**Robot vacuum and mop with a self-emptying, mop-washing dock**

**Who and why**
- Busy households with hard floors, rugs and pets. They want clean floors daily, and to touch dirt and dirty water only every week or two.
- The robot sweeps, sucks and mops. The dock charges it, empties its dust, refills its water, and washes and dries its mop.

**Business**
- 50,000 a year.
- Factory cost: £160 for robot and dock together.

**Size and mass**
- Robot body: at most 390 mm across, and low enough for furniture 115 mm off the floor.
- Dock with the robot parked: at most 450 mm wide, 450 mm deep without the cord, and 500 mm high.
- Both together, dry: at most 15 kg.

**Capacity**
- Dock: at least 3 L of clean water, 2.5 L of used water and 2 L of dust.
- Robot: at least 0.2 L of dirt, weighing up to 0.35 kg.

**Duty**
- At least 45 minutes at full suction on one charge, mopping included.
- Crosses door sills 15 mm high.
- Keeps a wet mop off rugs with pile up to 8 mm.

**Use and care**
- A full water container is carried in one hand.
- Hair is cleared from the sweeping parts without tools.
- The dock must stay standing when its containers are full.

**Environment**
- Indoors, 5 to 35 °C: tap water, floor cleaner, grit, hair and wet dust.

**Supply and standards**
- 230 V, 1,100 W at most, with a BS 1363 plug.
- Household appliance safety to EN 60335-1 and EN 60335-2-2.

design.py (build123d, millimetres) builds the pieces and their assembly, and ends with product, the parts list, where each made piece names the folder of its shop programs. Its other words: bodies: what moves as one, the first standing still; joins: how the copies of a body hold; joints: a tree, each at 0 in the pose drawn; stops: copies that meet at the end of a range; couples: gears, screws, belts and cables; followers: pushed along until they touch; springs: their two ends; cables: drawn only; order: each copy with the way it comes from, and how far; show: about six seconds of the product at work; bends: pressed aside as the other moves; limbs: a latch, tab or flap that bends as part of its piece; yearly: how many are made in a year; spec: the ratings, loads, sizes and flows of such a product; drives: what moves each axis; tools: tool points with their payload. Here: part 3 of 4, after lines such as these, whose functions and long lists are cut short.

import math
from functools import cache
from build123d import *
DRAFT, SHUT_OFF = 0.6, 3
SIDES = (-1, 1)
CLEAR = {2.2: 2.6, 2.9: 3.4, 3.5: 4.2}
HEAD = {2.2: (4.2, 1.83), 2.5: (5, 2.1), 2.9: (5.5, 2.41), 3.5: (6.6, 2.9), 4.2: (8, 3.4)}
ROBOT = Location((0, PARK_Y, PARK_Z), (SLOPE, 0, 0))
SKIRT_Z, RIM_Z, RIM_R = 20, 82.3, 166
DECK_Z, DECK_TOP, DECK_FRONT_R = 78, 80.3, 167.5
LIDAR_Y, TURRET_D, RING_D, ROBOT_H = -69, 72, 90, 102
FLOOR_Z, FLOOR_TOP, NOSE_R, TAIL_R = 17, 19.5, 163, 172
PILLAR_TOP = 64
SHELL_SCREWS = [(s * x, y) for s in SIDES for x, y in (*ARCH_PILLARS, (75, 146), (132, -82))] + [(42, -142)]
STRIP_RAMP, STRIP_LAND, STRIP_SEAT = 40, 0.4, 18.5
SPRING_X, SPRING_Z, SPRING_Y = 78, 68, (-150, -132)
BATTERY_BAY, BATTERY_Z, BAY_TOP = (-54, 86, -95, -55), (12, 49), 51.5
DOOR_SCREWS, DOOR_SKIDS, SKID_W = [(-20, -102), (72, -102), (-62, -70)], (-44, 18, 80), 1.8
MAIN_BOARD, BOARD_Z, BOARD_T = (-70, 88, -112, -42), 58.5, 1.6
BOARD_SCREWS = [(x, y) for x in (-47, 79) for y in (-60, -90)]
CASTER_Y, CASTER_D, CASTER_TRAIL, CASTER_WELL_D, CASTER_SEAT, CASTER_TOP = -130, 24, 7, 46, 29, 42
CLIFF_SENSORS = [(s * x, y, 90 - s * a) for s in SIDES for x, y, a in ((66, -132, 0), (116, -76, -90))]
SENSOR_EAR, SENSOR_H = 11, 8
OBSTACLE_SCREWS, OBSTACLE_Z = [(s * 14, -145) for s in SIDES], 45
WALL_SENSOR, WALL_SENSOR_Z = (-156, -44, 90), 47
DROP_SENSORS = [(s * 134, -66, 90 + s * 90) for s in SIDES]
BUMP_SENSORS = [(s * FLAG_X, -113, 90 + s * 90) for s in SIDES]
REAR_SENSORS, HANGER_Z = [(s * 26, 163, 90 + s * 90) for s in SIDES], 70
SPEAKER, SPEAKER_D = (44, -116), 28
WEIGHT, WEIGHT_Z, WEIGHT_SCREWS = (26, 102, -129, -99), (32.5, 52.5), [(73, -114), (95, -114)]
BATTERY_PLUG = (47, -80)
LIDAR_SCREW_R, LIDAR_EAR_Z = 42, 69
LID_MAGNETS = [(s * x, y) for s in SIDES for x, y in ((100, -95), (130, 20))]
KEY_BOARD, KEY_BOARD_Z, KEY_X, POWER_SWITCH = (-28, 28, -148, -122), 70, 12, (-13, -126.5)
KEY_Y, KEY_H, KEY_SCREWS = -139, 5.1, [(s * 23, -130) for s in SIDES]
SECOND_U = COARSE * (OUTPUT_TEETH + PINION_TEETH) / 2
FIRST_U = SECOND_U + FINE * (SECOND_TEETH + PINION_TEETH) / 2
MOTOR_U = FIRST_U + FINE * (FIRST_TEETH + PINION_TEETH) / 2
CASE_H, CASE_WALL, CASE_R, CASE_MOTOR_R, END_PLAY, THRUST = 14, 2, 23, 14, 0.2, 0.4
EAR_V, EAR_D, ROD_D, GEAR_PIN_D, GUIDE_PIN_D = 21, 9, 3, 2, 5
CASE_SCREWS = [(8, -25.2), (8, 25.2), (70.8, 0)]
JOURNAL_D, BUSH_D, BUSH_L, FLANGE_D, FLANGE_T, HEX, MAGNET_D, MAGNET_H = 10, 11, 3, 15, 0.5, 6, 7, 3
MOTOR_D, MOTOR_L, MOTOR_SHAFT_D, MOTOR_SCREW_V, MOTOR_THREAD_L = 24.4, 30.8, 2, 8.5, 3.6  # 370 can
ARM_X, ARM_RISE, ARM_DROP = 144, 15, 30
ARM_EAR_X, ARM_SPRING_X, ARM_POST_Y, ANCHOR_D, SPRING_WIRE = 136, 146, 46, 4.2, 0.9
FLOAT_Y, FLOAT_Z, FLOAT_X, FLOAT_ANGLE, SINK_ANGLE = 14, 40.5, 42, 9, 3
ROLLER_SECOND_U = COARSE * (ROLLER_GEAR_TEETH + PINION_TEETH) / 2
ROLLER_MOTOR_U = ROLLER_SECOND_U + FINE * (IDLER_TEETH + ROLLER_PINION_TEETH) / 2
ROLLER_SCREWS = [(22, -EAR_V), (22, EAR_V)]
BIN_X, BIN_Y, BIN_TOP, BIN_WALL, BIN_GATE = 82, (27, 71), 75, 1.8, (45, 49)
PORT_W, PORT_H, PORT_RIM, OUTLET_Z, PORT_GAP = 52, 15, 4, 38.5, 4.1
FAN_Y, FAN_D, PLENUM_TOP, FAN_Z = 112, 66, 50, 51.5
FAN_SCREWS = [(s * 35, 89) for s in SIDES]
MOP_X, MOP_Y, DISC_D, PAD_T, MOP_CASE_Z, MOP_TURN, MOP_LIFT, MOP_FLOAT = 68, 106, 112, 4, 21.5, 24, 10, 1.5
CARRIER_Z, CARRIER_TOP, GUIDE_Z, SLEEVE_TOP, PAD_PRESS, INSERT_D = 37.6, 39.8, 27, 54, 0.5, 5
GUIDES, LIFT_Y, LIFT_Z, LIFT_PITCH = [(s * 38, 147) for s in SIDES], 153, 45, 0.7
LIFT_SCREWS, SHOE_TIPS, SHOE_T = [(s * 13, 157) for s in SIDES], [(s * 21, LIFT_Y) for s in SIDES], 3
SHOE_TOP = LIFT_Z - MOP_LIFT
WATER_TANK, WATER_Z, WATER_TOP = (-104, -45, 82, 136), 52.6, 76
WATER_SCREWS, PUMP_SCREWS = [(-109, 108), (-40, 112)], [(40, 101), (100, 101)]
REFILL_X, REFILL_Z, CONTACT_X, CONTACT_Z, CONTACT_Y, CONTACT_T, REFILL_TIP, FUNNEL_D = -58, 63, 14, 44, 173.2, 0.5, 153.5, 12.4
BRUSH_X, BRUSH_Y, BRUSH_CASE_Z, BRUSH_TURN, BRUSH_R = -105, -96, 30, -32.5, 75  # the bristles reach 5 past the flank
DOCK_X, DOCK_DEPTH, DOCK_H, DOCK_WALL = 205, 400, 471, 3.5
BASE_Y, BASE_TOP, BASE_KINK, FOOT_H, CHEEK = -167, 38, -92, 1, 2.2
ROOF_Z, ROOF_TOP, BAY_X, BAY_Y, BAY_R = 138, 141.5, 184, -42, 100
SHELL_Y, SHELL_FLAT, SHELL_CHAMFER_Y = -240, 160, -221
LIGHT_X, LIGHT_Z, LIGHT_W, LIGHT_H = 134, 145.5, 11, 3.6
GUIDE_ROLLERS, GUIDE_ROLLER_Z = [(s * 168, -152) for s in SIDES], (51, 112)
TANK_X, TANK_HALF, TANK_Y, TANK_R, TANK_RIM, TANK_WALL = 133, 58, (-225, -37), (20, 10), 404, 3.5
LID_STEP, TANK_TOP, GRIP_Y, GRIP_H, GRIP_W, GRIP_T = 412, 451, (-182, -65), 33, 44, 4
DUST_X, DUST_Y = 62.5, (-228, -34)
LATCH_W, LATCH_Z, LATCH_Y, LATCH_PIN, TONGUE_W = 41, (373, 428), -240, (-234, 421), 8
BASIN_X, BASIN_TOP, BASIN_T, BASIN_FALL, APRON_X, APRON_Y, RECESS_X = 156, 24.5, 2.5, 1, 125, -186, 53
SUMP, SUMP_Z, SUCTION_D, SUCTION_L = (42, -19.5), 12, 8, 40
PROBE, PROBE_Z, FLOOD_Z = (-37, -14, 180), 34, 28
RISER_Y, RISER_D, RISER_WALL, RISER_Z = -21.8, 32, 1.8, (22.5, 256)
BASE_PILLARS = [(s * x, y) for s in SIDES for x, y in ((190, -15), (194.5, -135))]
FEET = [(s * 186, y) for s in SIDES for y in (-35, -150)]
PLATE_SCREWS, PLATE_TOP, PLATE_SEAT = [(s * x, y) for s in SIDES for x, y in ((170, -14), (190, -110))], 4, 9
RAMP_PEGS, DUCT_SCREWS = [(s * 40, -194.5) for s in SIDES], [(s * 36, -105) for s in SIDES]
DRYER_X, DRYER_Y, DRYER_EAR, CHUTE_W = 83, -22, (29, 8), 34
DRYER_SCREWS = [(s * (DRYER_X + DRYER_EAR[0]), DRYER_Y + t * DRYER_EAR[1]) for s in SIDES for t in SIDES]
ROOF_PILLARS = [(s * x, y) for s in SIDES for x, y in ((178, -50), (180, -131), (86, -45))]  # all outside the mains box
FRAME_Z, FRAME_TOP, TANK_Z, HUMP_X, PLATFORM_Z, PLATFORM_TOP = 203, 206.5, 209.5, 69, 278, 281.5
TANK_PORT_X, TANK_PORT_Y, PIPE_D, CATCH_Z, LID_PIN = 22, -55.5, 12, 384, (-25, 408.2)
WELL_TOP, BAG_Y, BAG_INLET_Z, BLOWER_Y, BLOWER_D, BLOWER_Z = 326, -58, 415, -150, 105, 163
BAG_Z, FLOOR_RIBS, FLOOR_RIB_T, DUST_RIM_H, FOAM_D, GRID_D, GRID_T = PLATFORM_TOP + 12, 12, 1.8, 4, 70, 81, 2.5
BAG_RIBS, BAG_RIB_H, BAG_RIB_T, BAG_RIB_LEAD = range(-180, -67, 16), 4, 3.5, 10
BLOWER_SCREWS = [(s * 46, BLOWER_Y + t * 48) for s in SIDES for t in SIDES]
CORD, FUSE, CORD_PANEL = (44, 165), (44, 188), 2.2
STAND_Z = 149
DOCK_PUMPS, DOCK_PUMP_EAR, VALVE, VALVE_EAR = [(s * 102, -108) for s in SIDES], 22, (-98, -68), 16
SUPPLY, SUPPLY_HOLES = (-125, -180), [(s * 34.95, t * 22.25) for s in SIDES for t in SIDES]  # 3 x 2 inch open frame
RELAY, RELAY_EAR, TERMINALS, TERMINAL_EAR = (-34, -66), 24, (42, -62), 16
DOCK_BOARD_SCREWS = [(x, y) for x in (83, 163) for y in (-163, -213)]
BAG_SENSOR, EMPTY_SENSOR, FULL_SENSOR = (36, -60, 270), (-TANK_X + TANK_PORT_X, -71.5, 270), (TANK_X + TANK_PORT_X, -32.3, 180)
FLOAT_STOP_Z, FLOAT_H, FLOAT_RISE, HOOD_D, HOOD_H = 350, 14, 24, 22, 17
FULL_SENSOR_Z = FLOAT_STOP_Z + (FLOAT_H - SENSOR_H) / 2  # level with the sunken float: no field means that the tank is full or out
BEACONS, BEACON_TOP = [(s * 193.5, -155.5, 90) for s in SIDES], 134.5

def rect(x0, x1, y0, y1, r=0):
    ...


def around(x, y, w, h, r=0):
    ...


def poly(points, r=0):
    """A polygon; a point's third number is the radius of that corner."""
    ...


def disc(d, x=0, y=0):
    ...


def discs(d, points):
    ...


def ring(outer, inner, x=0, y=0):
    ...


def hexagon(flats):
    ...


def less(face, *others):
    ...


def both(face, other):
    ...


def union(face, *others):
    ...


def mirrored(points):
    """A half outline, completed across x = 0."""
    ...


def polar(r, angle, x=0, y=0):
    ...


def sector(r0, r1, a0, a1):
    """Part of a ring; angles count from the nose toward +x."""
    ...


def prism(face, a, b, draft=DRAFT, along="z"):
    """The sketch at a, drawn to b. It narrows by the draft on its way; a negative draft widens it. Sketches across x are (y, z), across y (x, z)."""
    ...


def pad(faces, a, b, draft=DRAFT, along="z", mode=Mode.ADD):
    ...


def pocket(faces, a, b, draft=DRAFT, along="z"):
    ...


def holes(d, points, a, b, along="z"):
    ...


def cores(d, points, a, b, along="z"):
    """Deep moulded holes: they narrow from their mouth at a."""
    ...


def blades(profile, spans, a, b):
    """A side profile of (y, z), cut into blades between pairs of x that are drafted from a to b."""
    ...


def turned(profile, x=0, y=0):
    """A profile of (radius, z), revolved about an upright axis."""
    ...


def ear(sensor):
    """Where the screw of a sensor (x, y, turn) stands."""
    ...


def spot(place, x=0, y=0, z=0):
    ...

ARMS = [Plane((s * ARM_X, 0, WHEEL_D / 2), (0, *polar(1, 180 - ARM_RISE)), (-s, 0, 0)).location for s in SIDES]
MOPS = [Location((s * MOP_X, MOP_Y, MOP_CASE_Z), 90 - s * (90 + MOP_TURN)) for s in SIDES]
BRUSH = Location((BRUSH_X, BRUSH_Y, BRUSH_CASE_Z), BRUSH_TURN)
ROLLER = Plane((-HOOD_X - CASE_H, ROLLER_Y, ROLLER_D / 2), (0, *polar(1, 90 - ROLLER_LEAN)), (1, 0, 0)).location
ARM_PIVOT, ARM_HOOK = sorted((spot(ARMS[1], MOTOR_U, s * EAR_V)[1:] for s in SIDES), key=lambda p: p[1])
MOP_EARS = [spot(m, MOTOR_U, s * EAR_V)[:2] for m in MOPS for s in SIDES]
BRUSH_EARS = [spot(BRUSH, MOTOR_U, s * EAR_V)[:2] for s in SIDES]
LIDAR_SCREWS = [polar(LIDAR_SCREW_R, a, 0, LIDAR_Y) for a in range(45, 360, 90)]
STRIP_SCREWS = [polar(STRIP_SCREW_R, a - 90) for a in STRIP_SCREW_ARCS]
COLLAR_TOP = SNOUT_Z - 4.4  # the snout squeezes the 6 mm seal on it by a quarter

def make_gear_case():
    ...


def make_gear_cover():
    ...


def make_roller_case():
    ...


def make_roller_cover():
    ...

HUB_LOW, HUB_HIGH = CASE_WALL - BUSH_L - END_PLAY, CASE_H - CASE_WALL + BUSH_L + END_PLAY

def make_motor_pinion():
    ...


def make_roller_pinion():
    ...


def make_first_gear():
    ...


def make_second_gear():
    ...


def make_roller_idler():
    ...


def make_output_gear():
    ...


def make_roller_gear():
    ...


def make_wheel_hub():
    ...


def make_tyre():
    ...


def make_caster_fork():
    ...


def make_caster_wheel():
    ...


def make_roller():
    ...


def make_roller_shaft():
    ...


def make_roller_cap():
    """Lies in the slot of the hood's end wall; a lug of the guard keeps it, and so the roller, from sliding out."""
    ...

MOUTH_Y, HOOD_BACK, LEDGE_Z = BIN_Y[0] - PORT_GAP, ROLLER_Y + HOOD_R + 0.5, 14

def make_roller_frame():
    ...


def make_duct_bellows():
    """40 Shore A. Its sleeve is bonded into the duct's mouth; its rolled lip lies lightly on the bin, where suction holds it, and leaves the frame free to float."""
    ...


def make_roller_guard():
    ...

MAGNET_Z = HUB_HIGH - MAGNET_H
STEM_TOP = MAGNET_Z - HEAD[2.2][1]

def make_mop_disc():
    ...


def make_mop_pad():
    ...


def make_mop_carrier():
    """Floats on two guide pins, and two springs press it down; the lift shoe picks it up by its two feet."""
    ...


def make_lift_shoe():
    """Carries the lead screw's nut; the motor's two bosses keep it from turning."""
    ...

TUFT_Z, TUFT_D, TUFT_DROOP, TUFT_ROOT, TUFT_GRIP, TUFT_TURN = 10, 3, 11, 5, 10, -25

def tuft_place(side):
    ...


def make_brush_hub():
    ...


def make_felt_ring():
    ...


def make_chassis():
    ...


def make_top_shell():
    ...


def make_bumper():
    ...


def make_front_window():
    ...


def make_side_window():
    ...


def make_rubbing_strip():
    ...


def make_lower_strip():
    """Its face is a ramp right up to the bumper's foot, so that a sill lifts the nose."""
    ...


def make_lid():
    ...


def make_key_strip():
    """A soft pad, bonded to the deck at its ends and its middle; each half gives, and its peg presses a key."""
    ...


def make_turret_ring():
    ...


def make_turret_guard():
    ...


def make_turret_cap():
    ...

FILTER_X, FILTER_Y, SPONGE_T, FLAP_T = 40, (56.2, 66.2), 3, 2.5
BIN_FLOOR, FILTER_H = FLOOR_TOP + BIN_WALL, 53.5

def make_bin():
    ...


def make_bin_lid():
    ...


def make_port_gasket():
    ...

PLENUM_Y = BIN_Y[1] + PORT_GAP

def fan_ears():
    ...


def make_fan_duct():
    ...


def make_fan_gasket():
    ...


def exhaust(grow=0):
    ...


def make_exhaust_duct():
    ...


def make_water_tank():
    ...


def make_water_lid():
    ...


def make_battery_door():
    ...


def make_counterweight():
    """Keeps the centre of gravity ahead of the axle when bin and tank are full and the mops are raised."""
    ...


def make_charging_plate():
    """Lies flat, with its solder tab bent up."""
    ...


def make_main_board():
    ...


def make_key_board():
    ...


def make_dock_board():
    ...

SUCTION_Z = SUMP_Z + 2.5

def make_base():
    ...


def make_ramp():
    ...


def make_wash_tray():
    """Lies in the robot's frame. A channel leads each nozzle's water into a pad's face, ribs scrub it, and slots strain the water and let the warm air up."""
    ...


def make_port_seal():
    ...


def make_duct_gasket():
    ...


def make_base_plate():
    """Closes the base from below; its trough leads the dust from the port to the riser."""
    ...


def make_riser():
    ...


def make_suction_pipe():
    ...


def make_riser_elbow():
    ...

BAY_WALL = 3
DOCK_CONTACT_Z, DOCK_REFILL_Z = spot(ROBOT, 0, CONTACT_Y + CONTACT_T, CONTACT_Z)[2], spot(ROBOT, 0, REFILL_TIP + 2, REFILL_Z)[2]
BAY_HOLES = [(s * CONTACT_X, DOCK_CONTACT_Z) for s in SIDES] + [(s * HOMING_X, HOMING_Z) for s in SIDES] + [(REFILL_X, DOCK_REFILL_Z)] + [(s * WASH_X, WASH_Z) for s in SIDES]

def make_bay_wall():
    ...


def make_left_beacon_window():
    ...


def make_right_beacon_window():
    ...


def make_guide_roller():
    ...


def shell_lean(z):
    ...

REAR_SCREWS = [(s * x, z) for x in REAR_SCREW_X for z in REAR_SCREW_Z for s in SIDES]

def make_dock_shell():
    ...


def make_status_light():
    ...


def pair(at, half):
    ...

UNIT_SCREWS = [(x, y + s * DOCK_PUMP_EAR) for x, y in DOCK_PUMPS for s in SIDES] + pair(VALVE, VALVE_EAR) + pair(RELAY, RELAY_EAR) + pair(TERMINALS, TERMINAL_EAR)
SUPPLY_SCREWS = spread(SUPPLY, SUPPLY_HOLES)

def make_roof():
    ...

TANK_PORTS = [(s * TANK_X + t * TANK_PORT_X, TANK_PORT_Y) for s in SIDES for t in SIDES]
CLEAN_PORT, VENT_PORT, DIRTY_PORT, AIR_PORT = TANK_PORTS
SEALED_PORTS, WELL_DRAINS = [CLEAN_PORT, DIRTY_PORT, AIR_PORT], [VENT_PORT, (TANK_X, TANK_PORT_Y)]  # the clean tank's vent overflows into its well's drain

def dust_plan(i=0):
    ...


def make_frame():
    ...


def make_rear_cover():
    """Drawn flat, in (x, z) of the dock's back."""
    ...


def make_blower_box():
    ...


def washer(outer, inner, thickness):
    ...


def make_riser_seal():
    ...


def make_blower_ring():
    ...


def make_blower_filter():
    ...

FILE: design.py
@cache
def make_filter_grid():
    """Keeps the bag from being sucked onto the blower's filter."""
    with BuildPart() as p:
        pad(disc(GRID_D), 0, GRID_T, 0)
        pocket([around(x, 0, 4, FOAM_D - 6 - abs(x), 1.9) for x in range(-28, 29, 8)], 0, GRID_T, 0)
    return p.part


@cache
def make_tank_seat():
    return washer(17, 8, 4)


@cache
def make_dust_gasket():
    with BuildPart() as p:
        pad(less(dust_plan(-1), dust_plan(6)), 0, 3, 0)
    return p.part


def tank_plan(i=0):
    return poly(mirrored([(TANK_HALF - i, TANK_Y[0] + i, TANK_R[0] - i), (TANK_HALF - i, TANK_Y[1] - i, TANK_R[1] - i)]))


def grip_tunnel(side, top):
    return prism(rect(*GRIP_Y, top - GRIP_H, top - GRIP_T), 0, side * 100, -DRAFT, "x")


def gripped_hood(plan, low, top):
    """A hollow top with a hand's way across it, bridged by the grip."""
    outer = prism(plan(0), low, top, 0.5)
    add(outer.fillet(1.5, outer.edges().group_by(Axis.Z)[-1]))
    add([grip_tunnel(s, top) for s in SIDES] + [prism(rect(*sorted((s * GRIP_W / 2, s * 90)), *GRIP_Y), top + 1, top - GRIP_T - 1) for s in SIDES], mode=Mode.SUBTRACT)
    saddle = poly([(GRIP_Y[0] - 3.4, top - GRIP_H - 3.6), (GRIP_Y[1] + 3.4, top - GRIP_H - 3.6), (GRIP_Y[1] + 3.8, top), (GRIP_Y[0] - 3.8, top)])
    add(prism(plan(TANK_WALL), low, top - TANK_WALL, 0.5) - prism(saddle, -90, 90, 0, "x"), mode=Mode.SUBTRACT)


@cache
def make_dust_container():
    with BuildPart() as p:
        gripped_hood(dust_plan, PLATFORM_TOP + 2, DOCK_H)  # higher than the tank lids, for 2 L below the bag inlet's mouth
        # ribs hold the bag off both sides, so that the air gets down from the cloth above the heap
        wall, low, high = DUST_X - TANK_WALL, BAG_Z + 2, DOCK_H - GRIP_H - 3
        inward = (high - low) * math.tan(math.radians(DRAFT))
        rib = [(wall + 1, low), (wall + 1, high), (wall - BAG_RIB_H - inward, high), (wall - BAG_RIB_H, low + BAG_RIB_LEAD)]
        add([prism(poly([(s * x, z) for x, z in rib]), y - 2, y + 2, 0, "y") & prism(around(0, y, 2 * DUST_X, BAG_RIB_T), high, low, 0.5) for s in SIDES for y in BAG_RIBS])
    return p.part


@cache
def make_tank():
    front, (pin_y, pin_z), ports = TANK_Y[0], LID_PIN, [(s * TANK_PORT_X, TANK_PORT_Y) for s in SIDES]
    with BuildPart() as p:
        pad(tank_plan(), TANK_RIM, TANK_Z, 0.5)
        pad(tank_plan(-6), TANK_RIM, TANK_RIM - 10)
        pocket(less(tank_plan(-3.7), tank_plan(-0.3)), TANK_RIM - 10, TANK_RIM - 2.5)
        pad(rect(-16, 16, front - 9, front + 2, 1), TANK_RIM, CATCH_Z)  # the latch hooks under it
        pocket(rect(-13.5, 13.5, front - 6.8, front + 0.1), CATCH_Z, TANK_RIM - 2.5)
        pocket(tank_plan(TANK_WALL), TANK_RIM, TANK_Z + TANK_WALL, 0.5)  # 3.5 L up to the vent pipe's mouth
        # hinge lugs and ports
        pad([rect(s * 28.2 - 1.9, s * 28.2 + 1.9, TANK_Y[1] + 5, pin_y + 3.6) for s in SIDES], TANK_RIM, TANK_RIM - 6)
        pad([rect(s * 28.2 - 1.9, s * 28.2 + 1.9, pin_y - 3.6, pin_y + 3.6) for s in SIDES], TANK_RIM, pin_z + 3)
        holes(2, [LID_PIN], -32, 32, "x")
        pad(discs(PIPE_D + 4.4, ports), TANK_Z + TANK_WALL, TANK_Z + 10)
        cores(PIPE_D + 0.14, ports, TANK_Z + 10, TANK_Z + TANK_WALL)
        cores(7, ports, TANK_Z + TANK_WALL, TANK_Z)
    return p.part


GASKET_T, GASKET_SEAT = 6, TANK_RIM + 4.5


@cache
def make_tank_lid():
    low, (pin_y, pin_z) = TANK_RIM + 0.3, LID_PIN
    with BuildPart() as p:
        gripped_hood(lambda i: tank_plan(i - 3), GASKET_SEAT, TANK_TOP)
        pad(tank_plan(-7), low, LID_STEP)
        pocket(tank_plan(-5), low, GASKET_SEAT)
        pocket(tank_plan(TANK_WALL - 3), GASKET_SEAT, LID_STEP, 0.5)
        front, (latch_y, latch_z) = TANK_Y[0], LATCH_PIN
        blades(poly([(latch_y - 3, low), (front - 5.5, low), (front - 5.5, LID_STEP - 1), (front - 2, LID_STEP - 1), (front - 2, latch_z + 2.8), (latch_y - 2.8, latch_z + 2.8, 2.7)]),
               [(s * 12.5, s * 16.7) for s in SIDES], low, LATCH_Z[1])
        blades(poly([(TANK_Y[1] + 6, low), (pin_y + 2.6, low), (pin_y + 2.5, pin_z + 3.2, 2.4), (TANK_Y[1] + 6, pin_z + 3.2)]), [(s * 22, s * 26) for s in SIDES], low, LID_STEP)
        holes(2.15, [LATCH_PIN], -18, 18, "x")
        holes(2.15, [LID_PIN], -28, 28, "x")
    return p.part


@cache
def make_lid_gasket():
    with BuildPart() as p:
        pad(less(tank_plan(-4.6), tank_plan(0)), 0, GASKET_T, 0)
    return p.part


@cache
def make_latch():
    (low, high), (pin_y, pin_z), half, back = LATCH_Z, LATCH_PIN, LATCH_W / 2, LATCH_Y + 2.5
    catch = TANK_Y[0] - 6.8
    with BuildPart() as p:
        pad(poly(mirrored([(half, low, 8), (half, pin_z, 0)])), back, LATCH_Y, 0, "y")
        curl = both(ring(12, 7, pin_y, pin_z), rect(LATCH_Y, pin_y, pin_z, high))
        pad(curl, -half, half, 0, "x")
        for s in SIDES:
            pad(union(disc(7.4, pin_y, pin_z), rect(back - 0.5, pin_y, pin_z - 3.7, pin_z + 3.5)), s * 16.9, s * half, 0, "x")
        pad(around(0, CATCH_Z + 1, 31, 3.4, 1.6), LATCH_Y, LATCH_Y - 2, 8, "y")  # finger rib
        # two stiff hooks draw the lid down and carry the full tank; the thin tongue between them clicks in
        hook = poly([(back, CATCH_Z - 2.8), (catch + 5.8, CATCH_Z - 2.6), (catch + 5.8, CATCH_Z - 1.9), (catch + 2.4, CATCH_Z), (back, CATCH_Z)])
        add([prism(hook, -20, 20, 0, "x") & prism(rect(s * (TONGUE_W / 2 + 1.2), s * 15.5, low, pin_z), back, TANK_Y[0], DRAFT, "y") for s in SIDES])
        tongue = [(back, CATCH_Z - 0.9), (catch + 2.6, CATCH_Z - 0.8), (catch + 2.6, CATCH_Z - 0.3), (catch + 1.1, CATCH_Z + 0.65), (catch + 0.75, CATCH_Z + 0.65), (catch + 0.1, CATCH_Z), (back, CATCH_Z)]
        pad(poly(tongue), -TONGUE_W / 2, TONGUE_W / 2, 0, "x")
        holes(2, [LATCH_PIN], -half, half, "x")
    return p.part


PIPE_L = 185


@cache
def make_standpipe():
    return washer(PIPE_D, PIPE_D - 3, PIPE_L)


HOOD_MOUTH = FLOAT_STOP_Z + FLOAT_H + FLOAT_RISE


@cache
def make_pipe_hood():
    """A bell on a standpipe. On the inlet it turns the jet down; on the air pipe the risen float shuts its mouth."""
    seat, top = TANK_Z + TANK_WALL + PIPE_L - HOOD_MOUTH, HOOD_H - 1.6
    with BuildPart() as p:
        pad(disc(HOOD_D), 0, HOOD_H)
        pocket(disc(HOOD_D - 3.2), 0, top)
        pad([rect(PIPE_D / 2 - 1.5, HOOD_D / 2 - 1, -0.7, 0.7).rotate(Axis.Z, a) for a in (0, 120, 240)], top, 3)
        cores(PIPE_D + 0.16, [(0, 0)], 3, seat)
    return p.part


# Bought parts and springs

def pan_screw(d, length, head, point):
    (across, high), r = head, d / 2
    with BuildPart() as p:
        add(turned([(0, -length), (point[0], -length), (r, point[1] - length), (r, 0), (across / 2, 0), (across / 2, 0.58 * high), (across / 3.1, high), (0, high)]))
        pocket([around(0, 0, across / 2, d / 5), around(0, 0, d / 5, across / 2)], high, 0.46 * high, 0)
    return p.part

@cache
def make_tapping_screw(d, length):
    return pan_screw(d, length, HEAD[d], (d / 10, 0.8 * d))


@cache
def make_motor_screw():
    return pan_screw(2.5, 5, HEAD[2.5], (0.95, 0.3))


@cache
def make_pin(d, length):
    with BuildPart() as p:
        pad(disc(d), 0, length, 0)
        chamfer(p.edges().filter_by(GeomType.CIRCLE), min(d / 10, length / 8))
    return p.part


def knurl(d, a, b):
    """A straight knurl that stands 0.04 proud of a round seat and bites into the plastic."""
    ribs = 2 * round(d + 2)
    pad(poly([polar(d / 2 + (-0.08 if k % 2 else 0.04), 180 * k / ribs) for k in range(2 * ribs)]), a, b, 0)


@cache
def make_knurled_pin(d, length, grip=2.6):
    with BuildPart() as p:
        pad(disc(d), 0, length - grip, 0)
        chamfer(p.edges().sort_by(Axis.Z)[0], d / 10)
        knurl(d, length - grip, length)
    return p.part


@cache
def make_ring(outer, inner, length):
    return washer(outer, inner, length)


@cache
def make_bush():
    with BuildPart() as p:
        pad(ring(BUSH_D, JOURNAL_D), 0, BUSH_L, 0)
        pad(ring(FLANGE_D, JOURNAL_D), 0, -FLANGE_T, 0)
    return p.part


@cache
def make_bumper_spring():
    return washer(7, 6, SPRING_Y[1] - SPRING_Y[0] + 0.1)


@cache
def make_mop_spring():
    return washer(7.5, 6.5, DECK_Z - SLEEVE_TOP)


ARM_SPRING_Y = (ARM_HOOK[0] - (ANCHOR_D + SPRING_WIRE) / 2, ARM_POST_Y + (ANCHOR_D + SPRING_WIRE) / 2)


@cache
def make_arm_spring():
    length, bore = ARM_SPRING_Y[1] - ARM_SPRING_Y[0], 7 - 2 * SPRING_WIRE
    loop = (7 - SPRING_WIRE) / 2
    with BuildPart() as p:
        pad(ring(7, bore), loop + 2.2, length - loop - 2.2, 0)
        pad([ring(7, bore, 0, z) for z in (loop, length - loop)], -SPRING_WIRE / 2, SPRING_WIRE / 2, 0, "y")
        pad(around(0, 0, 8, 8), 0, length, 0, mode=Mode.INTERSECT)  # its length counts to the middle of the hooks' wire
    return p.part


@cache
def make_foot():
    with BuildPart() as p:
        add(turned([(0, 0), (6, 0), (5.2, -FOOT_H), (0, -FOOT_H)]))
    return p.part


@cache
def make_o_ring():
    with BuildPart() as p:
        Torus(PIPE_D / 2 + 0.75, 1)
    return p.part


@cache
def make_lift_nut():
    with BuildPart() as p:
        pad(ring(INSERT_D, 4), 0, -4.8, 0)
    return p.part


@cache
def make_fuse_nut():
    with BuildPart() as p:
        pad(less(hexagon(15), disc(12)), 0, 3, 0)
    return p.part


MOTOR_TOP = CASE_H + MOTOR_L


@cache
def make_motor(encoder=False):
    with BuildPart() as p:
        pad(disc(MOTOR_D), CASE_H, MOTOR_TOP, 0)
        pad(disc(6.4), CASE_H - 1.7, MOTOR_TOP + 1.5, 0)
        pad([around(0, s * 9, 2, 0.5) for s in SIDES], MOTOR_TOP, MOTOR_TOP + 1.8, 0)
        if encoder:
            pad(disc(22), MOTOR_TOP + 1.5, MOTOR_TOP + 2.7, 0)
            pad(disc(14), MOTOR_TOP + 2.7, MOTOR_TOP + 6, 0)
        holes(MOTOR_SHAFT_D + 0.06, [(0, 0)], CASE_H - 2, MOTOR_TOP - 1)
        pocket(disc(16.6), CASE_H + 4, MOTOR_TOP - 6, 0)
        holes(2.5, [(0, s * MOTOR_SCREW_V) for s in SIDES], CASE_H, CASE_H + MOTOR_THREAD_L)
    return p.part


@cache
def make_armature():
    with BuildPart() as p:
        knurl(MOTOR_SHAFT_D - 0.04, 2.6, 11.5)
        pad(disc(MOTOR_SHAFT_D), 11.5, MOTOR_TOP - 1.2, 0)
        pad(disc(16), CASE_H + 4.2, MOTOR_TOP - 6.2, 0)
    return p.part


@cache
def make_lift_motor():
    with BuildPart() as p:
        pad(around(0, LIFT_SCREWS[0][1] - 2, 2 * LIFT_SCREWS[1][0] + 7, 12, 2), LIFT_Z, LIFT_Z + 1, 0)
        pad(around(0, LIFT_Y, 12, 10), LIFT_Z + 1, LIFT_Z + 9, 0)
        pad(both(disc(12, 0, LIFT_Y), around(0, LIFT_Y, 14, 10)), LIFT_Z + 9, LIFT_Z + 24, 0)
        pad(around(0, LIFT_Y, 14, 12), LIFT_Z + 24, LIFT_Z + 26, 0)  # encoder board and magnet
        pad(disc(9, 0, LIFT_Y), LIFT_Z + 26, LIFT_Z + 30, 0)
        holes(CLEAR[2.9], LIFT_SCREWS, LIFT_Z, LIFT_Z + 1)
        holes(4.1, [(0, LIFT_Y)], LIFT_Z, LIFT_Z + 6.1)
        holes(6.1, [(0, LIFT_Y)], LIFT_Z + 2, LIFT_Z + 4.1)
    return p.part


LEAD_SCREW_END = SHOE_TOP - 7


@cache
def make_lead_screw():
    with BuildPart() as p:
        pad(disc(4, 0, LIFT_Y), LEAD_SCREW_END, LIFT_Z + 6, 0)
        pad(disc(6, 0, LIFT_Y), LIFT_Z + 2.05, LIFT_Z + 4.05, 0)
    return p.part


@cache
def make_lidar_base():
    with BuildPart() as p:
        pad(disc(60), 66, RIM_Z, 0)
        pad([around(0, 0, 2 * LIDAR_SCREW_R + 8, 8, 3.9).rotate(Axis.Z, a) for a in (45, 135)], LIDAR_EAR_Z, LIDAR_EAR_Z + 2, 0)
        pad(around(0, 32, 24, 42, 11), 66, 72, 0)  # belt housing
        pad(disc(22, 0, 41), 54, 66, 0)  # its motor
        holes(CLEAR[2.9], [polar(LIDAR_SCREW_R, a) for a in range(45, 360, 90)], LIDAR_EAR_Z, LIDAR_EAR_Z + 2)
        holes(25.1, [(0, 0)], 72, RIM_Z)
        holes(32.2, [(0, 0)], 72, 76.1)
    return p.part


@cache
def make_lidar_head():
    with BuildPart() as p:
        add(turned([(0, 72.1), (16, 72.1), (16, 76), (12.5, 76), (12.5, RIM_Z + 0.5), (30.5, RIM_Z + 0.5), (30.5, 98, 1.5), (0, 98)]))
        holes(8, [(-9, 90), (9, 90)], -32, -24, "y")
    return p.part


@cache
def make_battery():
    x0, x1, y0, y1 = BATTERY_BAY
    with BuildPart() as p:
        pad(rect(y0 + 1, y1 - 1, *BATTERY_Z, 9), x0 + 1, x1 - 1, 0, "x")
    return p.part


@cache
def make_battery_contacts():
    with BuildPart() as p:
        pad(around(*BATTERY_PLUG, 9.8, 19.8, 2), BATTERY_Z[1], BAY_TOP, 0)
        pad(around(*BATTERY_PLUG, 14, 24, 2), BAY_TOP, BAY_TOP + 1.5, 0)
    return p.part


@cache
def make_fan():
    with BuildPart() as p:
        pad(disc(FAN_D, 0, FAN_Y), FAN_Z, 68, 0)
        pad(fan_ears(), FAN_Z, FAN_Z + 2.5, 0)
        pad(discs(7, FAN_SCREWS), PLENUM_TOP, FAN_Z, 0)
        pad(exhaust(), 5, 42, 0, "x")
        pad(disc(40, 0, FAN_Y), 68, 75, 0)
        pocket(disc(FAN_D - 4, 0, FAN_Y), FAN_Z + 2, 66, 0)
        pocket(exhaust(-1.5), 5, 42, 0, "x")
        holes(28, [(0, FAN_Y)], FAN_Z, FAN_Z + 2)
        holes(CLEAR[2.9], FAN_SCREWS, PLENUM_TOP, FAN_Z + 2.5)
    return p.part


@cache
def make_filter():
    with BuildPart() as p:
        pad(rect(-FILTER_X, FILTER_X, *FILTER_Y), BIN_FLOOR, BIN_FLOOR + FILTER_H - 3, 0)
        pocket([around(x, BIN_FLOOR + 25, 2.4, 44) for x in range(-35, 36, 5)], FILTER_Y[1], FILTER_Y[0] + 1, 0, "y")
    return p.part


@cache
def make_drip_pump():
    (x0, y), (x1, _) = PUMP_SCREWS
    with BuildPart() as p:
        pad(rect(x0 - 4, x1 + 4, y - 6, y + 6, 3), WATER_Z, WATER_Z + 2, 0)
        pad(rect(y - 12, y + 12, WATER_Z, WATER_TOP, 4), x0 + 7, x0 + 22, 0, "x")
        pad(disc(20, y, WATER_Z + 11.5), x0 + 22, x1 - 7, 0, "x")
        holes(CLEAR[2.9], PUMP_SCREWS, WATER_Z, WATER_Z + 2)
    return p.part


@cache
def make_sensor(slotted=False):
    with BuildPart() as p:
        pad(rect(-6, 7, -4, 4, 0.5), 0, SENSOR_H, 0)
        pad(rect(5, SENSOR_EAR + 3, -3, 3, 1), SENSOR_H - 2, SENSOR_H, 0)
        holes(CLEAR[2.2], [(SENSOR_EAR, 0)], 0, SENSOR_H)
        if slotted:
            pocket(around(0, 0, 4.4, 10), 0, SENSOR_H - 1.2, 0)
    return p.part


@cache
def make_probe():
    """Its two pins end below the basin's lip."""
    with BuildPart() as p:
        add(make_sensor())
        pad(discs(1.5, pair((0, 0), 3.5)), 0, FLOOD_Z - PROBE_Z, 0)
    return p.part


@cache
def make_obstacle_sensor():
    with BuildPart() as p:
        pad(rect(-32, 32, -161, -150, 2), OBSTACLE_Z, OBSTACLE_Z + 14, 0)
        pad([around(x, y - 2, 6, 10, 1) for x, y in OBSTACLE_SCREWS], OBSTACLE_Z, OBSTACLE_Z + 2, 0)
        holes(CLEAR[2.2], OBSTACLE_SCREWS, OBSTACLE_Z, OBSTACLE_Z + 2)
        holes(6, [(x, OBSTACLE_Z + 7) for x in (-24, -8, 8, 24)], -162, -159, "y")
    return p.part


@cache
def make_refill_valve():
    """Its funnel finds the dock's nozzle, and its bore seals on it."""
    with BuildPart() as p:
        add(turned([(1.9, 0), (3.97, 0), (3.97, 25), (FUNNEL_D / 2, 29), (FUNNEL_D / 2, 31), (FUNNEL_D / 2 - 0.6, 31), (1.9, 26)]))
    return p.part


@cache
def make_tuft():
    """Slopes down to the floor, and its end lies along it."""
    knee = (TUFT_Z - 1) / math.sin(math.radians(TUFT_DROOP))
    end = BRUSH_R - TUFT_ROOT - knee * math.cos(math.radians(TUFT_DROOP))
    with BuildPart() as p:
        add(turned([(0, 0), (TUFT_D / 2, 0), (TUFT_D / 2, TUFT_GRIP + 3), (1, knee), (0, knee)]))
        add(prism(disc(1.8), -0.3, end, 0).moved(Location((0, 0, knee), (0, -TUFT_DROOP, 0))))
        knurl(TUFT_D, 0.5, TUFT_GRIP - 0.5)
    return p.part


@cache
def make_stud(d, length, tip_d, tip):
    """A contact, lamp or wash nozzle that is pressed into the bay wall and reaches into the bay; drawn solid"""
    with BuildPart() as p:
        add(turned([(0, -3), (d / 2 + 1, -3), (d / 2 + 1, -0.2), (d / 2, -0.2), (d / 2, length), (tip_d / 2, length), (tip_d / 2, length + tip, min(tip_d / 2, tip) - 0.2), (0, length + tip)]))
        knurl(d, 0.4, 2.4)
    return p.part


@cache
def make_refill_nozzle(reach):
    """Pressed in from the bay, so that the docking robot pushes it against its collar; drawn solid"""
    collar = 6.7
    with BuildPart() as p:
        add(turned([(0, -3), (2, -3), (2, 0), (3, 0), (3, collar), (4, collar), (4, collar + 2), (3, collar + 2), (3, 19), (2, 19), (2, reach, 1.8), (0, reach)]))
        knurl(6, 2, 6)
    return p.part


@cache
def make_wash_nozzle():
    with BuildPart() as p:
        add(make_stud(6, 4, 3, 3))
        pad(disc(8), -3, -7, 0)
        pad(disc(4, 0, -4), 0, -11, 0, "x")  # the hose comes from the side
    return p.part


def unit(half, body, height, round_body=False):
    """A bought unit on a foot with two screw holes."""
    with BuildPart() as p:
        pad(around(0, 0, 2 * half + 8, 10, 3), 0, 2.5, 0)
        if round_body:
            pad(disc(height, 0, height / 2 + 1), body[2], body[3] - 24, 0, "y")
            pad(around(0, height / 2 + 1, height, height, 5), body[3] - 24, body[3] - 8, 0, "y")
            pad([ring(6, 3.5, s * 7, height / 2 + 1) for s in SIDES], body[3] - 8, body[3], 0, "y")
        else:
            pad(rect(*body, 2), 0, height, 0)
        holes(CLEAR[2.9], pair((0, 0), half), 0, 2.5)
    return p.part


@cache
def make_dock_pump():
    return unit(DOCK_PUMP_EAR, (0, 0, -28, 48), 30, True)


@cache
def make_valve():
    return unit(VALVE_EAR, (-10, 10, -12, 12), 32)


@cache
def make_relay():
    return unit(RELAY_EAR, (-18, 18, -10, 10), 16)


@cache
def make_terminal_block():
    return unit(TERMINAL_EAR, (-12, 12, -9, 9), 14)


@cache
def make_supply():
    with BuildPart() as p:
        pad(around(0, 0, 76.2, 50.8), 0, BOARD_T, 0)
        pad([around(0, 0, 24, 22), disc(16, -22, 6), disc(10, 24, 8), around(24, -8, 4, 16)], BOARD_T, 25, 0)
        pad([around(s * 34, 0, 6, 16) for s in SIDES], BOARD_T, 11, 0)
        holes(3.2, SUPPLY_HOLES, 0, BOARD_T)
    return p.part


@cache
def make_dryer():
    """Draws air in at its side, and blows it down the base's chute, under the wash tray."""
    ears = [(DRYER_EAR[0], t * DRYER_EAR[1]) for t in SIDES]
    with BuildPart() as p:
        pad(around(0, 0, 44, 31, 3), 0, 42, 0)
        pad([around(x - 3, y, 14, 8, 3.9) for x, y in ears], 0, 2.5, 0)
        pocket(around(0, 0, CHUTE_W - 2, 12), 0, 30, 0)
        holes(24, [(0, 24)], 0, 23, "x")
        holes(CLEAR[2.9], ears, 0, 2.5)
    return p.part


@cache
def make_blower():
    low, high, r = BLOWER_Z - 0.7, PLATFORM_Z - 5.3, BLOWER_D / 2
    with BuildPart() as p:
        add(turned([(0, low - 4), (26, low - 4), (26, low), (36, low, 2), (36, high - 48), (r, high - 44, 2), (r, high, 6), (26, high), (26, high + 4), (23, high + 4), (18, high - 14), (0, high - 14)]))
        pocket([sector(39, 49, a, a + 30) for a in range(0, 360, 45)], high - 50, high - 30, 0)
    return p.part


@cache
def make_bag():
    plan = lambda i: rect(-DUST_X + BAG_RIB_H + i, DUST_X - BAG_RIB_H - i, DUST_Y[0] + i, DUST_Y[1] - i, 20 - i)
    with BuildPart() as p:
        pad(plan(TANK_WALL + 0.6), BAG_Z, DOCK_H - GRIP_H - 6, 1)
        pocket(plan(TANK_WALL + 1.4), BAG_Z + 1.5, DOCK_H - GRIP_H - 6.8, 1)
        holes(RISER_D - 1.2, [(0, BAG_Y)], BAG_Z, BAG_Z + 1.5)
    return p.part


@cache
def make_cord_bush():
    with BuildPart() as p:
        add(turned([(0, 0), (5.9, 0), (5.9, -CORD_PANEL - 0.1), (6.5, -CORD_PANEL - 0.1), (5.1, -9.6), (0, -9.6)]))
        pad(around(0, 0, 14, 10.6), 0, -9.6, 0, mode=Mode.INTERSECT)
        pad(both(disc(15), around(0, 0, 16, 13.2)), 0, 6.4, 0)
        holes(6.8, [(0, 0)], -10, 7)
    return p.part


@cache
def make_fuse_holder():
    with BuildPart() as p:
        add(turned([(0, 5), (7.5, 5, 1), (7.5, 0), (6, 0), (6, -28), (0, -28)]))
    return p.part


@cache
def make_plug():  # BS 1363
    with BuildPart() as p:
        pad(poly([(-24, -22, 6), (24, -22, 6), (24, 6, 8), (9, 26, 5), (-9, 26, 5), (-24, 6, 8)]), 0, 21, 0)
        pad([around(s * 11.1, -9, 6.35, 4) for s in SIDES], 21, 38.7, 0)
        pad(around(0, 13.2, 4, 8), 21, 43.7, 0)
    return p.part


# Places

def at(x=0, y=0, z=0, turn=0):
    return Location((x, y, z), turn)


def facing(origin, axis, x_dir=None):
    return Plane(origin, x_dir or ((0, 1, 0) if abs(axis[0]) > 0.9 else (1, 0, 0)), axis).location


UP, DOWN, BACK, FRONT = (0, 0, 1), (0, 0, -1), (0, 1, 0), (0, -1, 0)


def from_above(points, z, frame=Location()):
    return [frame * at(x, y, z) for x, y in points]


def from_below(points, z, frame=Location()):
    return [frame * facing((x, y, z), DOWN) for x, y in points]


def sensors(which, z, frame=ROBOT):
    return [frame * at(x, y, z, turn) for x, y, turn in which]


BOXES = [ROBOT * frame for frame in ARMS + MOPS + [BRUSH]]
ROLLER_BOX = ROBOT * ROLLER
MOTORS = [box * at(MOTOR_U) for box in BOXES] + [ROLLER_BOX * at(ROLLER_MOTOR_U)]
SECONDS = [box * at(SECOND_U) for box in BOXES] + [ROLLER_BOX * at(ROLLER_SECOND_U)]
FIRSTS = [box * at(FIRST_U) for box in BOXES]
CASTER, LIDAR, TANKS = ROBOT * at(0, CASTER_Y), ROBOT * at(0, LIDAR_Y), [at(s * TANK_X) for s in SIDES]
BRUSH_HUB = ROBOT * at(BRUSH_X, BRUSH_Y, 0, BRUSH_TURN)
DISCS = [ROBOT * m * at(z=-MOP_CASE_Z) for m in MOPS]
HALF_DEGREE = math.radians(0.5)
FLAP = facing((0, BIN_Y[0] + BIN_WALL + (BIN_TOP - FLOAT_Z) * math.tan(HALF_DEGREE), FLOAT_Z), (0, math.cos(HALF_DEGREE), math.sin(HALF_DEGREE)), (-1, 0, 0))
DOCK_BACK = at(z=ROOF_Z) * Location((0, 0, 0), (0.5, 0, 0)) * facing((0, 0, -ROOF_Z), FRONT)  # the shell's leaning back, seen from inside
HANGING = DROP_SENSORS + BUMP_SENSORS + REAR_SENSORS
PLUG = (CORD[0], 150)


def in_bay(x, z):
    """On the hidden face of the bay's back wall, looking into the bay."""
    return facing((x, BAY_Y + BAY_WALL + (ROOF_Z - z) * math.tan(HALF_DEGREE) - 0.15, z), FRONT)


CONTACT_REACH = spot(in_bay(0, DOCK_CONTACT_Z))[1] - spot(ROBOT, 0, CONTACT_Y + CONTACT_T, CONTACT_Z)[1]
REFILL_REACH = spot(in_bay(0, DOCK_REFILL_Z))[1] - spot(ROBOT, 0, REFILL_TIP, REFILL_Z)[1]

if __name__ == "__main__":
    st22, st29, st35 = make_tapping_screw(2.2, 6.5), make_tapping_screw(2.9, 9.5), make_tapping_screw(3.5, 13)
    assembly = Compound(children=[
        at() * make_base(),  # Base-1
        at() * make_ramp(),  # Ramp-1
        at() * make_base_plate(),  # Base plate-1
        *[q * st29 for q in from_below(PLATE_SCREWS + DUCT_SCREWS, PLATE_SEAT - 2.5)],  # Base screw
        Location((0, APRON_Y, BASIN_TOP - BASIN_T - 2), (-BASIN_FALL, 0, 0)) * at(y=-APRON_Y) * make_duct_gasket(),  # Duct gasket-1
        *[q * make_foot() for q in from_above(FEET, FOOT_H)],  # Foot
        ROBOT * make_wash_tray(),  # Wash tray-1
        ROBOT * at(z=COLLAR_TOP) * make_port_seal(),  # Port seal-1
        at() * make_riser(),  # Riser-1
        at() * make_riser_elbow(),  # Riser elbow-1
        at(0, RISER_Y, RISER_Z[1] - 3) * make_riser_seal(),  # Riser seal-1
        at(*SUMP, SUCTION_Z) * make_suction_pipe(),  # Suction pipe-1
        sensors([PROBE], PROBE_Z, at())[0] * make_probe(),  # Basin probe-1
        *[at(s * DRYER_X, DRYER_Y, BASE_TOP, 90 - s * 90) * make_dryer() for s in SIDES],  # Dryer
        *[q * st29 for q in from_above(DRYER_SCREWS, BASE_TOP + 2.5)],  # Dryer screw
        at() * make_bay_wall(),  # Bay wall-1
        at() * make_left_beacon_window(),  # Left beacon window-1
        at() * make_right_beacon_window(),  # Right beacon window-1
        *[in_bay(x, z) * make_stud(6, 7.5, 3, CONTACT_REACH - 7.5) for x, z in BAY_HOLES[:2]],  # Charging contact
        *[in_bay(x, z) * make_stud(6, 3, 5, 2.6) for x, z in BAY_HOLES[2:4]],  # Homing lamp
        in_bay(*BAY_HOLES[4]) * make_refill_nozzle(REFILL_REACH),  # Refill nozzle-1
        *[in_bay(x, z) * at(turn=a) * make_wash_nozzle() for (x, z), a in zip(BAY_HOLES[5:], (-90, 0))],  # Wash nozzle
        *[q * make_knurled_pin(GUIDE_PIN_D, 90, 8) for q in from_below(GUIDE_ROLLERS, BASE_TOP + 91)],  # Guide roller pin
        *[q * make_guide_roller() for q in from_above(GUIDE_ROLLERS, 0)],  # Guide roller
        at() * make_roof(),  # Bay roof-1
        *[q * make_sensor() for q in sensors(BEACONS, BEACON_TOP - SENSOR_H, at())],  # Beacon lamp
        *[q * st22 for q in from_below(map(ear, BEACONS), BEACON_TOP - 2)],  # Beacon screw
        *[q * st35 for q in from_above(BASE_PILLARS, ROOF_TOP)],  # Roof screw
        at(*DOCK_PUMPS[0], STAND_Z, 90) * make_dock_pump(),  # Water pump-1
        at(*DOCK_PUMPS[1], STAND_Z, -90) * make_dock_pump(),  # Air pump-1
        at(*VALVE, STAND_Z) * make_valve(),  # Water valve-1
        at(*RELAY, STAND_Z) * make_relay(),  # Blower relay-1
        at(*TERMINALS, STAND_Z) * make_terminal_block(),  # Mains terminals-1
        *[q * st29 for q in from_above(UNIT_SCREWS, STAND_Z + 2.5)],  # Unit screw
        at(*SUPPLY, STAND_Z) * make_supply(),  # Power supply-1
        at(z=STAND_Z) * make_dock_board(),  # Dock board-1
        *[q * st29 for q in from_above(SUPPLY_SCREWS + DOCK_BOARD_SCREWS, STAND_Z + BOARD_T)],  # Dock board screw
        at() * make_frame(),  # Inner frame-1
        *[q * st35 for q in from_above(ROOF_PILLARS, FRAME_TOP)],  # Frame screw
        at(0, BLOWER_Y) * make_blower(),  # Blower-1
        *[at(0, BLOWER_Y, z) * make_blower_ring() for z in (PLATFORM_Z - 6, BLOWER_Z - 6)],  # Blower ring
        at() * make_blower_box(),  # Blower box-1
        *[q * st35 for q in from_below(BLOWER_SCREWS, PLATFORM_Z - 15)],  # Blower screw
        at(0, BLOWER_Y, PLATFORM_TOP) * make_blower_filter(),  # Blower filter-1
        at(0, BLOWER_Y, BAG_Z - GRID_T) * make_filter_grid(),  # Filter grid-1
        at(z=PLATFORM_TOP) * make_dust_gasket(),  # Dust gasket-1
        *[q * make_tank_seat() for q in from_above(SEALED_PORTS, FRAME_TOP)],  # Tank seat
        sensors([BAG_SENSOR], PLATFORM_Z, at())[0] * facing((0, 0, 0), DOWN) * make_sensor(),  # Bag sensor-1
        *[sensors([q], z, at())[0] * facing((0, 0, 0), DOWN) * make_sensor() for q, z in ((EMPTY_SENSOR, FRAME_Z), (FULL_SENSOR, FULL_SENSOR_Z + SENSOR_H))],  # Level sensor
        facing((*ear(BAG_SENSOR), PLATFORM_Z - SENSOR_H), DOWN) * st22,  # Dock sensor screw-1
        facing((*ear(EMPTY_SENSOR), FRAME_Z - SENSOR_H), DOWN) * st22,  # Dock sensor screw-2
        at(*ear(FULL_SENSOR), FULL_SENSOR_Z + 2) * st22,  # Dock sensor screw-3
        at(*ear(PROBE), PROBE_Z + SENSOR_H) * st22,  # Dock sensor screw-4
        at() * make_dock_shell(),  # Dock shell-1
        facing((LIGHT_X, SHELL_Y, LIGHT_Z), BACK) * make_status_light(),  # Status light-1
        DOCK_BACK * make_rear_cover(),  # Rear cover-1
        DOCK_BACK * facing((*CORD, 0), DOWN) * make_cord_bush(),  # Cord bush-1
        DOCK_BACK * facing((*FUSE, 0), DOWN) * make_fuse_holder(),  # Fuse holder-1
        DOCK_BACK * at(*FUSE, 2.8) * make_fuse_nut(),  # Fuse holder nut-1
        *[facing((x, 0.03 - shell_lean(z), z), BACK) * st35 for x, z in REAR_SCREWS],  # Rear screw
        at(*PLUG) * make_plug(),  # Mains plug-1
        at() * make_bag(),  # Dust bag-1
        at() * make_dust_container(),  # Dust container-1
        *[t * make_tank() for t in TANKS],  # Tank
        *[q * make_standpipe() for q in from_above(TANK_PORTS[1:], TANK_Z + TANK_WALL)],  # Standpipe
        at(*CLEAN_PORT, TANK_Z + TANK_WALL) * make_ring(PIPE_D, 4, 16),  # Tank valve-1
        *[at(*q, z) * make_o_ring() for q, z in ((AIR_PORT, FLOAT_STOP_Z - 1), (AIR_PORT, HOOD_MOUTH + 1), (VENT_PORT, TANK_Z + 40))],  # Float stop
        *[at(*q, z) * make_ring(26, PIPE_D + 0.6, FLOAT_H) for q, z in ((VENT_PORT, TANK_Z + 10), (AIR_PORT, FLOAT_STOP_Z))],  # Float
        *[q * make_pipe_hood() for q in from_above([DIRTY_PORT, AIR_PORT], HOOD_MOUTH)],  # Pipe hood
        *[t * make_tank_lid() for t in TANKS],  # Tank lid
        *[t * at(z=GASKET_SEAT - GASKET_T) * make_lid_gasket() for t in TANKS],  # Lid gasket
        *[t * facing((-30, *LID_PIN), (1, 0, 0)) * make_knurled_pin(2, 60, 3.4) for t in TANKS],  # Lid pin
        *[t * make_latch() for t in TANKS],  # Latch
        *[t * facing((-20, *LATCH_PIN), (1, 0, 0)) * make_knurled_pin(2, 40) for t in TANKS],  # Latch pin

        ROBOT * make_chassis(),  # Chassis-1
        *[box * make_gear_case() for box in BOXES],  # Gear case
        *[box * make_gear_cover() for box in BOXES],  # Gear cover
        *[q * st22 for box in BOXES for q in from_above(CASE_SCREWS, CASE_H, box)],  # Case screw
        *[box * q * make_bush() for box in BOXES + [ROLLER_BOX] for q in (at(z=CASE_H - CASE_WALL), facing((0, 0, CASE_WALL), DOWN))],  # Bush
        *[q * make_knurled_pin(GEAR_PIN_D, CASE_H, CASE_WALL - 0.2) for q in SECONDS + FIRSTS],  # Gear pin
        *[box * make_output_gear() for box in BOXES],  # Output gear
        *[q * make_second_gear() for q in SECONDS[:5]],  # Second gear
        SECONDS[5] * make_roller_idler(),  # Roller idler-1
        *[q * make_first_gear() for q in FIRSTS],  # First gear
        *[q * make_motor_pinion() for q in MOTORS[:5]],  # Motor pinion
        *[q * make_motor(True) for q in MOTORS[:2]],  # Wheel motor
        *[q * make_armature() for q in MOTORS[:2]],  # Wheel armature
        *[q * make_motor() for q in MOTORS[2:]],  # Motor
        *[q * make_armature() for q in MOTORS[2:]],  # Armature
        *[q * make_motor_screw() for m in MOTORS for q in from_below([(0, s * MOTOR_SCREW_V) for s in SIDES], CASE_H - CASE_WALL, m)],  # Motor screw
        *[box * make_wheel_hub() for box in BOXES[:2]],  # Wheel hub
        *[box * make_tyre() for box in BOXES[:2]],  # Tyre
        *[box * at(z=HUB_LOW - 0.8) * make_ring(9, 3.2, 0.8) for box in BOXES[:2]],  # Wheel washer
        *[box * facing((0, 0, HUB_LOW - 0.8), DOWN) * st29 for box in BOXES[:2]],  # Wheel screw
        *[ROBOT * facing((s * (ARM_X - 19.4), *ARM_PIVOT), (s, 0, 0)) * make_knurled_pin(ROD_D, 22, 4) for s in SIDES],  # Arm rod
        *[ROBOT * facing((s * ARM_SPRING_X, ARM_SPRING_Y[0], ARM_HOOK[1]), BACK, UP) * make_arm_spring() for s in SIDES],  # Arm spring
        *[ROBOT * facing((s * (ARM_SPRING_X + 3.7), y, ARM_HOOK[1]), (s, 0, 0)) * make_tapping_screw(ANCHOR_D, 19) for y in (ARM_HOOK[0], ARM_POST_Y) for s in SIDES],  # Anchor screw
        CASTER * make_caster_fork(),  # Caster fork-1
        CASTER * facing((0, CASTER_TRAIL, CASTER_D / 2), (1, 0, 0)) * make_caster_wheel(),  # Caster wheel-1
        CASTER * facing((-11, CASTER_TRAIL, CASTER_D / 2), (1, 0, 0)) * make_knurled_pin(ROD_D, 22),  # Caster pin-1
        CASTER * at(z=CASTER_TOP + 0.3) * make_ring(9, 3.2, 0.8),  # Caster washer-1
        CASTER * at(z=CASTER_TOP + 1.1) * st29,  # Caster screw-1
        ROBOT * make_roller_frame(),  # Roller frame-1
        ROBOT * make_roller_guard(),  # Roller guard-1
        ROBOT * make_roller_cap(),  # Roller cap-1
        ROLLER_BOX * make_roller(),  # Roller-1
        ROLLER_BOX * make_roller_shaft(),  # Roller shaft-1

        ROLLER_BOX * make_roller_case(),  # Roller case-1
        ROLLER_BOX * make_roller_cover(),  # Roller cover-1
        ROLLER_BOX * make_roller_gear(),  # Roller gear-1
        MOTORS[5] * make_roller_pinion(),  # Roller pinion-1
        *[q * make_tapping_screw(2.9, 22) for q in from_below(ROLLER_SCREWS, 0, ROLLER_BOX)],  # Roller case screw
        *[ROBOT * facing((s * (FLOAT_X - 5), FLOAT_Y, FLOAT_Z), (s, 0, 0)) * make_knurled_pin(ROD_D, 10, 4) for s in SIDES],  # Roller frame pin
        ROBOT * facing((0, MOUTH_Y, FLOAT_Z), BACK) * make_duct_bellows(),  # Duct bellows-1
        ROBOT * facing((0, PLENUM_Y - 0.1, OUTLET_Z), FRONT) * make_port_gasket(),  # Port gasket-1
        BRUSH_HUB * make_brush_hub(),  # Side brush hub-1
        *[BRUSH_HUB * tuft_place(s) * make_tuft() for s in SIDES],  # Bristle tuft
        ROBOT * at(BRUSH_X, BRUSH_Y, FLOOR_TOP) * make_felt_ring(),  # Felt ring-1
        *[q * make_tapping_screw(2.9, 19) for q in from_above(BRUSH_EARS, BRUSH_CASE_Z + CASE_H, ROBOT) + from_below(MOP_EARS, MOP_CASE_Z + CASE_WALL, ROBOT)],  # Gearbox screw
        *[box * at(z=MAGNET_Z) * make_pin(MAGNET_D, MAGNET_H) for box in BOXES[2:]],  # Socket magnet
        *[box * at(z=STEM_TOP) * st22 for box in BOXES[2:]],  # Stem screw
        *[q * make_mop_disc() for q in DISCS],  # Mop disc
        *[q * at(z=-PAD_PRESS) * make_mop_pad() for q in DISCS],  # Mop pad
        ROBOT * make_mop_carrier(),  # Mop carrier-1
        *[q * make_knurled_pin(GUIDE_PIN_D, 50, 5) for q in from_below(GUIDES, FLOOR_TOP + 49.5, ROBOT)],  # Lift guide
        *[q * make_mop_spring() for q in from_above(GUIDES, SLEEVE_TOP, ROBOT)],  # Mop spring
        ROBOT * make_lift_shoe(),  # Lift shoe-1
        ROBOT * facing((0, LIFT_Y, SHOE_TOP - 5.5), DOWN) * make_lift_nut(),  # Lift nut-1
        ROBOT * make_lift_motor(),  # Lift motor-1
        ROBOT * make_lead_screw(),  # Lead screw-1
        *[q * st29 for q in from_above(LIFT_SCREWS, LIFT_Z + 1, ROBOT)],  # Lift motor screw
        ROBOT * make_fan_duct(),  # Fan duct-1
        ROBOT * at(z=PLENUM_TOP) * make_fan_gasket(),  # Fan gasket-1
        ROBOT * make_fan(),  # Fan-1
        *[q * make_tapping_screw(2.9, 13) for q in from_above(FAN_SCREWS, FAN_Z + 2.5, ROBOT)],  # Fan screw
        ROBOT * make_exhaust_duct(),  # Exhaust duct-1
        *[q * make_sensor() for q in sensors(CLIFF_SENSORS, FLOOR_TOP)],  # Cliff sensor
        sensors([WALL_SENSOR], WALL_SENSOR_Z)[0] * make_sensor(),  # Wall sensor-1
        ROBOT * make_obstacle_sensor(),  # Obstacle sensor-1
        *[q * st22 for q in from_above(map(ear, CLIFF_SENSORS), FLOOR_TOP + SENSOR_H, ROBOT) + from_above([ear(WALL_SENSOR)], WALL_SENSOR_Z + SENSOR_H, ROBOT) + from_above(OBSTACLE_SCREWS, OBSTACLE_Z + 2, ROBOT)],  # Sensor screw
        ROBOT * at(*SPEAKER, FLOOR_TOP) * make_ring(SPEAKER_D, 0, 5),  # Speaker-1
        ROBOT * at(z=BOARD_Z) * make_main_board(),  # Main board-1
        *[q * st22 for q in from_above(BOARD_SCREWS, BOARD_Z + BOARD_T, ROBOT)],  # Board screw
        ROBOT * make_top_shell(),  # Top shell-1
        *[q * st29 for q in from_below(SHELL_SCREWS, PILLAR_TOP - 2.5, ROBOT)],  # Shell screw
        *[q * make_sensor() for q in sensors(DROP_SENSORS, HANGER_Z - SENSOR_H)],  # Wheel drop switch
        *[q * make_sensor(True) for q in sensors(BUMP_SENSORS, HANGER_Z - SENSOR_H)],  # Bump switch
        *[q * make_sensor() for q in sensors(REAR_SENSORS, HANGER_Z - SENSOR_H)],  # Docking sensor
        ROBOT * at(z=KEY_BOARD_Z) * make_key_board(),  # Key board-1
        *[q * st22 for q in from_below(map(ear, HANGING), HANGER_Z - 2, ROBOT) + from_below(KEY_SCREWS, KEY_BOARD_Z, ROBOT)],  # Deck screw
        LIDAR * make_lidar_base(),  # Lidar base-1
        LIDAR * make_lidar_head(),  # Lidar head-1
        LIDAR * make_turret_guard(),  # Turret guard-1
        LIDAR * make_turret_cap(),  # Turret cap-1
        LIDAR * make_turret_ring(),  # Turret ring-1
        *[q * st29 for q in from_below(LIDAR_SCREWS, LIDAR_EAR_Z, ROBOT)],  # Lidar screw
        ROBOT * make_water_tank(),  # Water tank-1
        ROBOT * make_water_lid(),  # Water tank lid-1
        ROBOT * facing((REFILL_X, WATER_TANK[3] - 4, REFILL_Z), BACK) * make_refill_valve(),  # Refill valve-1
        ROBOT * make_drip_pump(),  # Drip pump-1
        *[q * st29 for q in from_below(WATER_SCREWS + PUMP_SCREWS, WATER_Z, ROBOT)],  # Water screw
        *[ROBOT * facing((s * CONTACT_X, CONTACT_Y + CONTACT_T, CONTACT_Z), FRONT) * make_charging_plate() for s in SIDES],  # Charging plate
        ROBOT * make_key_strip(),  # Key strip-1
        ROBOT * make_lid(),  # Lid-1
        *[q * make_pin(6, 1.5) for z in (DECK_TOP - 1.5, DECK_TOP) for q in from_above(LID_MAGNETS, z, ROBOT)],  # Lid magnet
        ROBOT * make_bumper(),  # Bumper-1
        ROBOT * make_front_window(),  # Front window-1
        ROBOT * make_side_window(),  # Side window-1
        ROBOT * make_rubbing_strip(),  # Rubbing strip-1
        ROBOT * make_lower_strip(),  # Lower strip-1
        *[q * st22 for q in from_below(STRIP_SCREWS, STRIP_SEAT, ROBOT)],  # Strip screw
        *[ROBOT * facing((s * SPRING_X, SPRING_Y[0], SPRING_Z), BACK) * make_bumper_spring() for s in SIDES],  # Bumper spring
        ROBOT * make_counterweight(),  # Counterweight-1
        *[q * make_tapping_screw(3.5, 32) for q in from_above(WEIGHT_SCREWS, WEIGHT_Z[1], ROBOT)],  # Weight screw
        ROBOT * make_battery_contacts(),  # Battery contacts-1
        ROBOT * make_battery(),  # Battery-1
        ROBOT * make_battery_door(),  # Battery door-1
        *[q * st29 for q in from_below(DOOR_SCREWS, FLOOR_Z - 2, ROBOT)],  # Door screw
        ROBOT * make_bin(),  # Bin-1
        ROBOT * make_bin_lid(),  # Bin lid-1
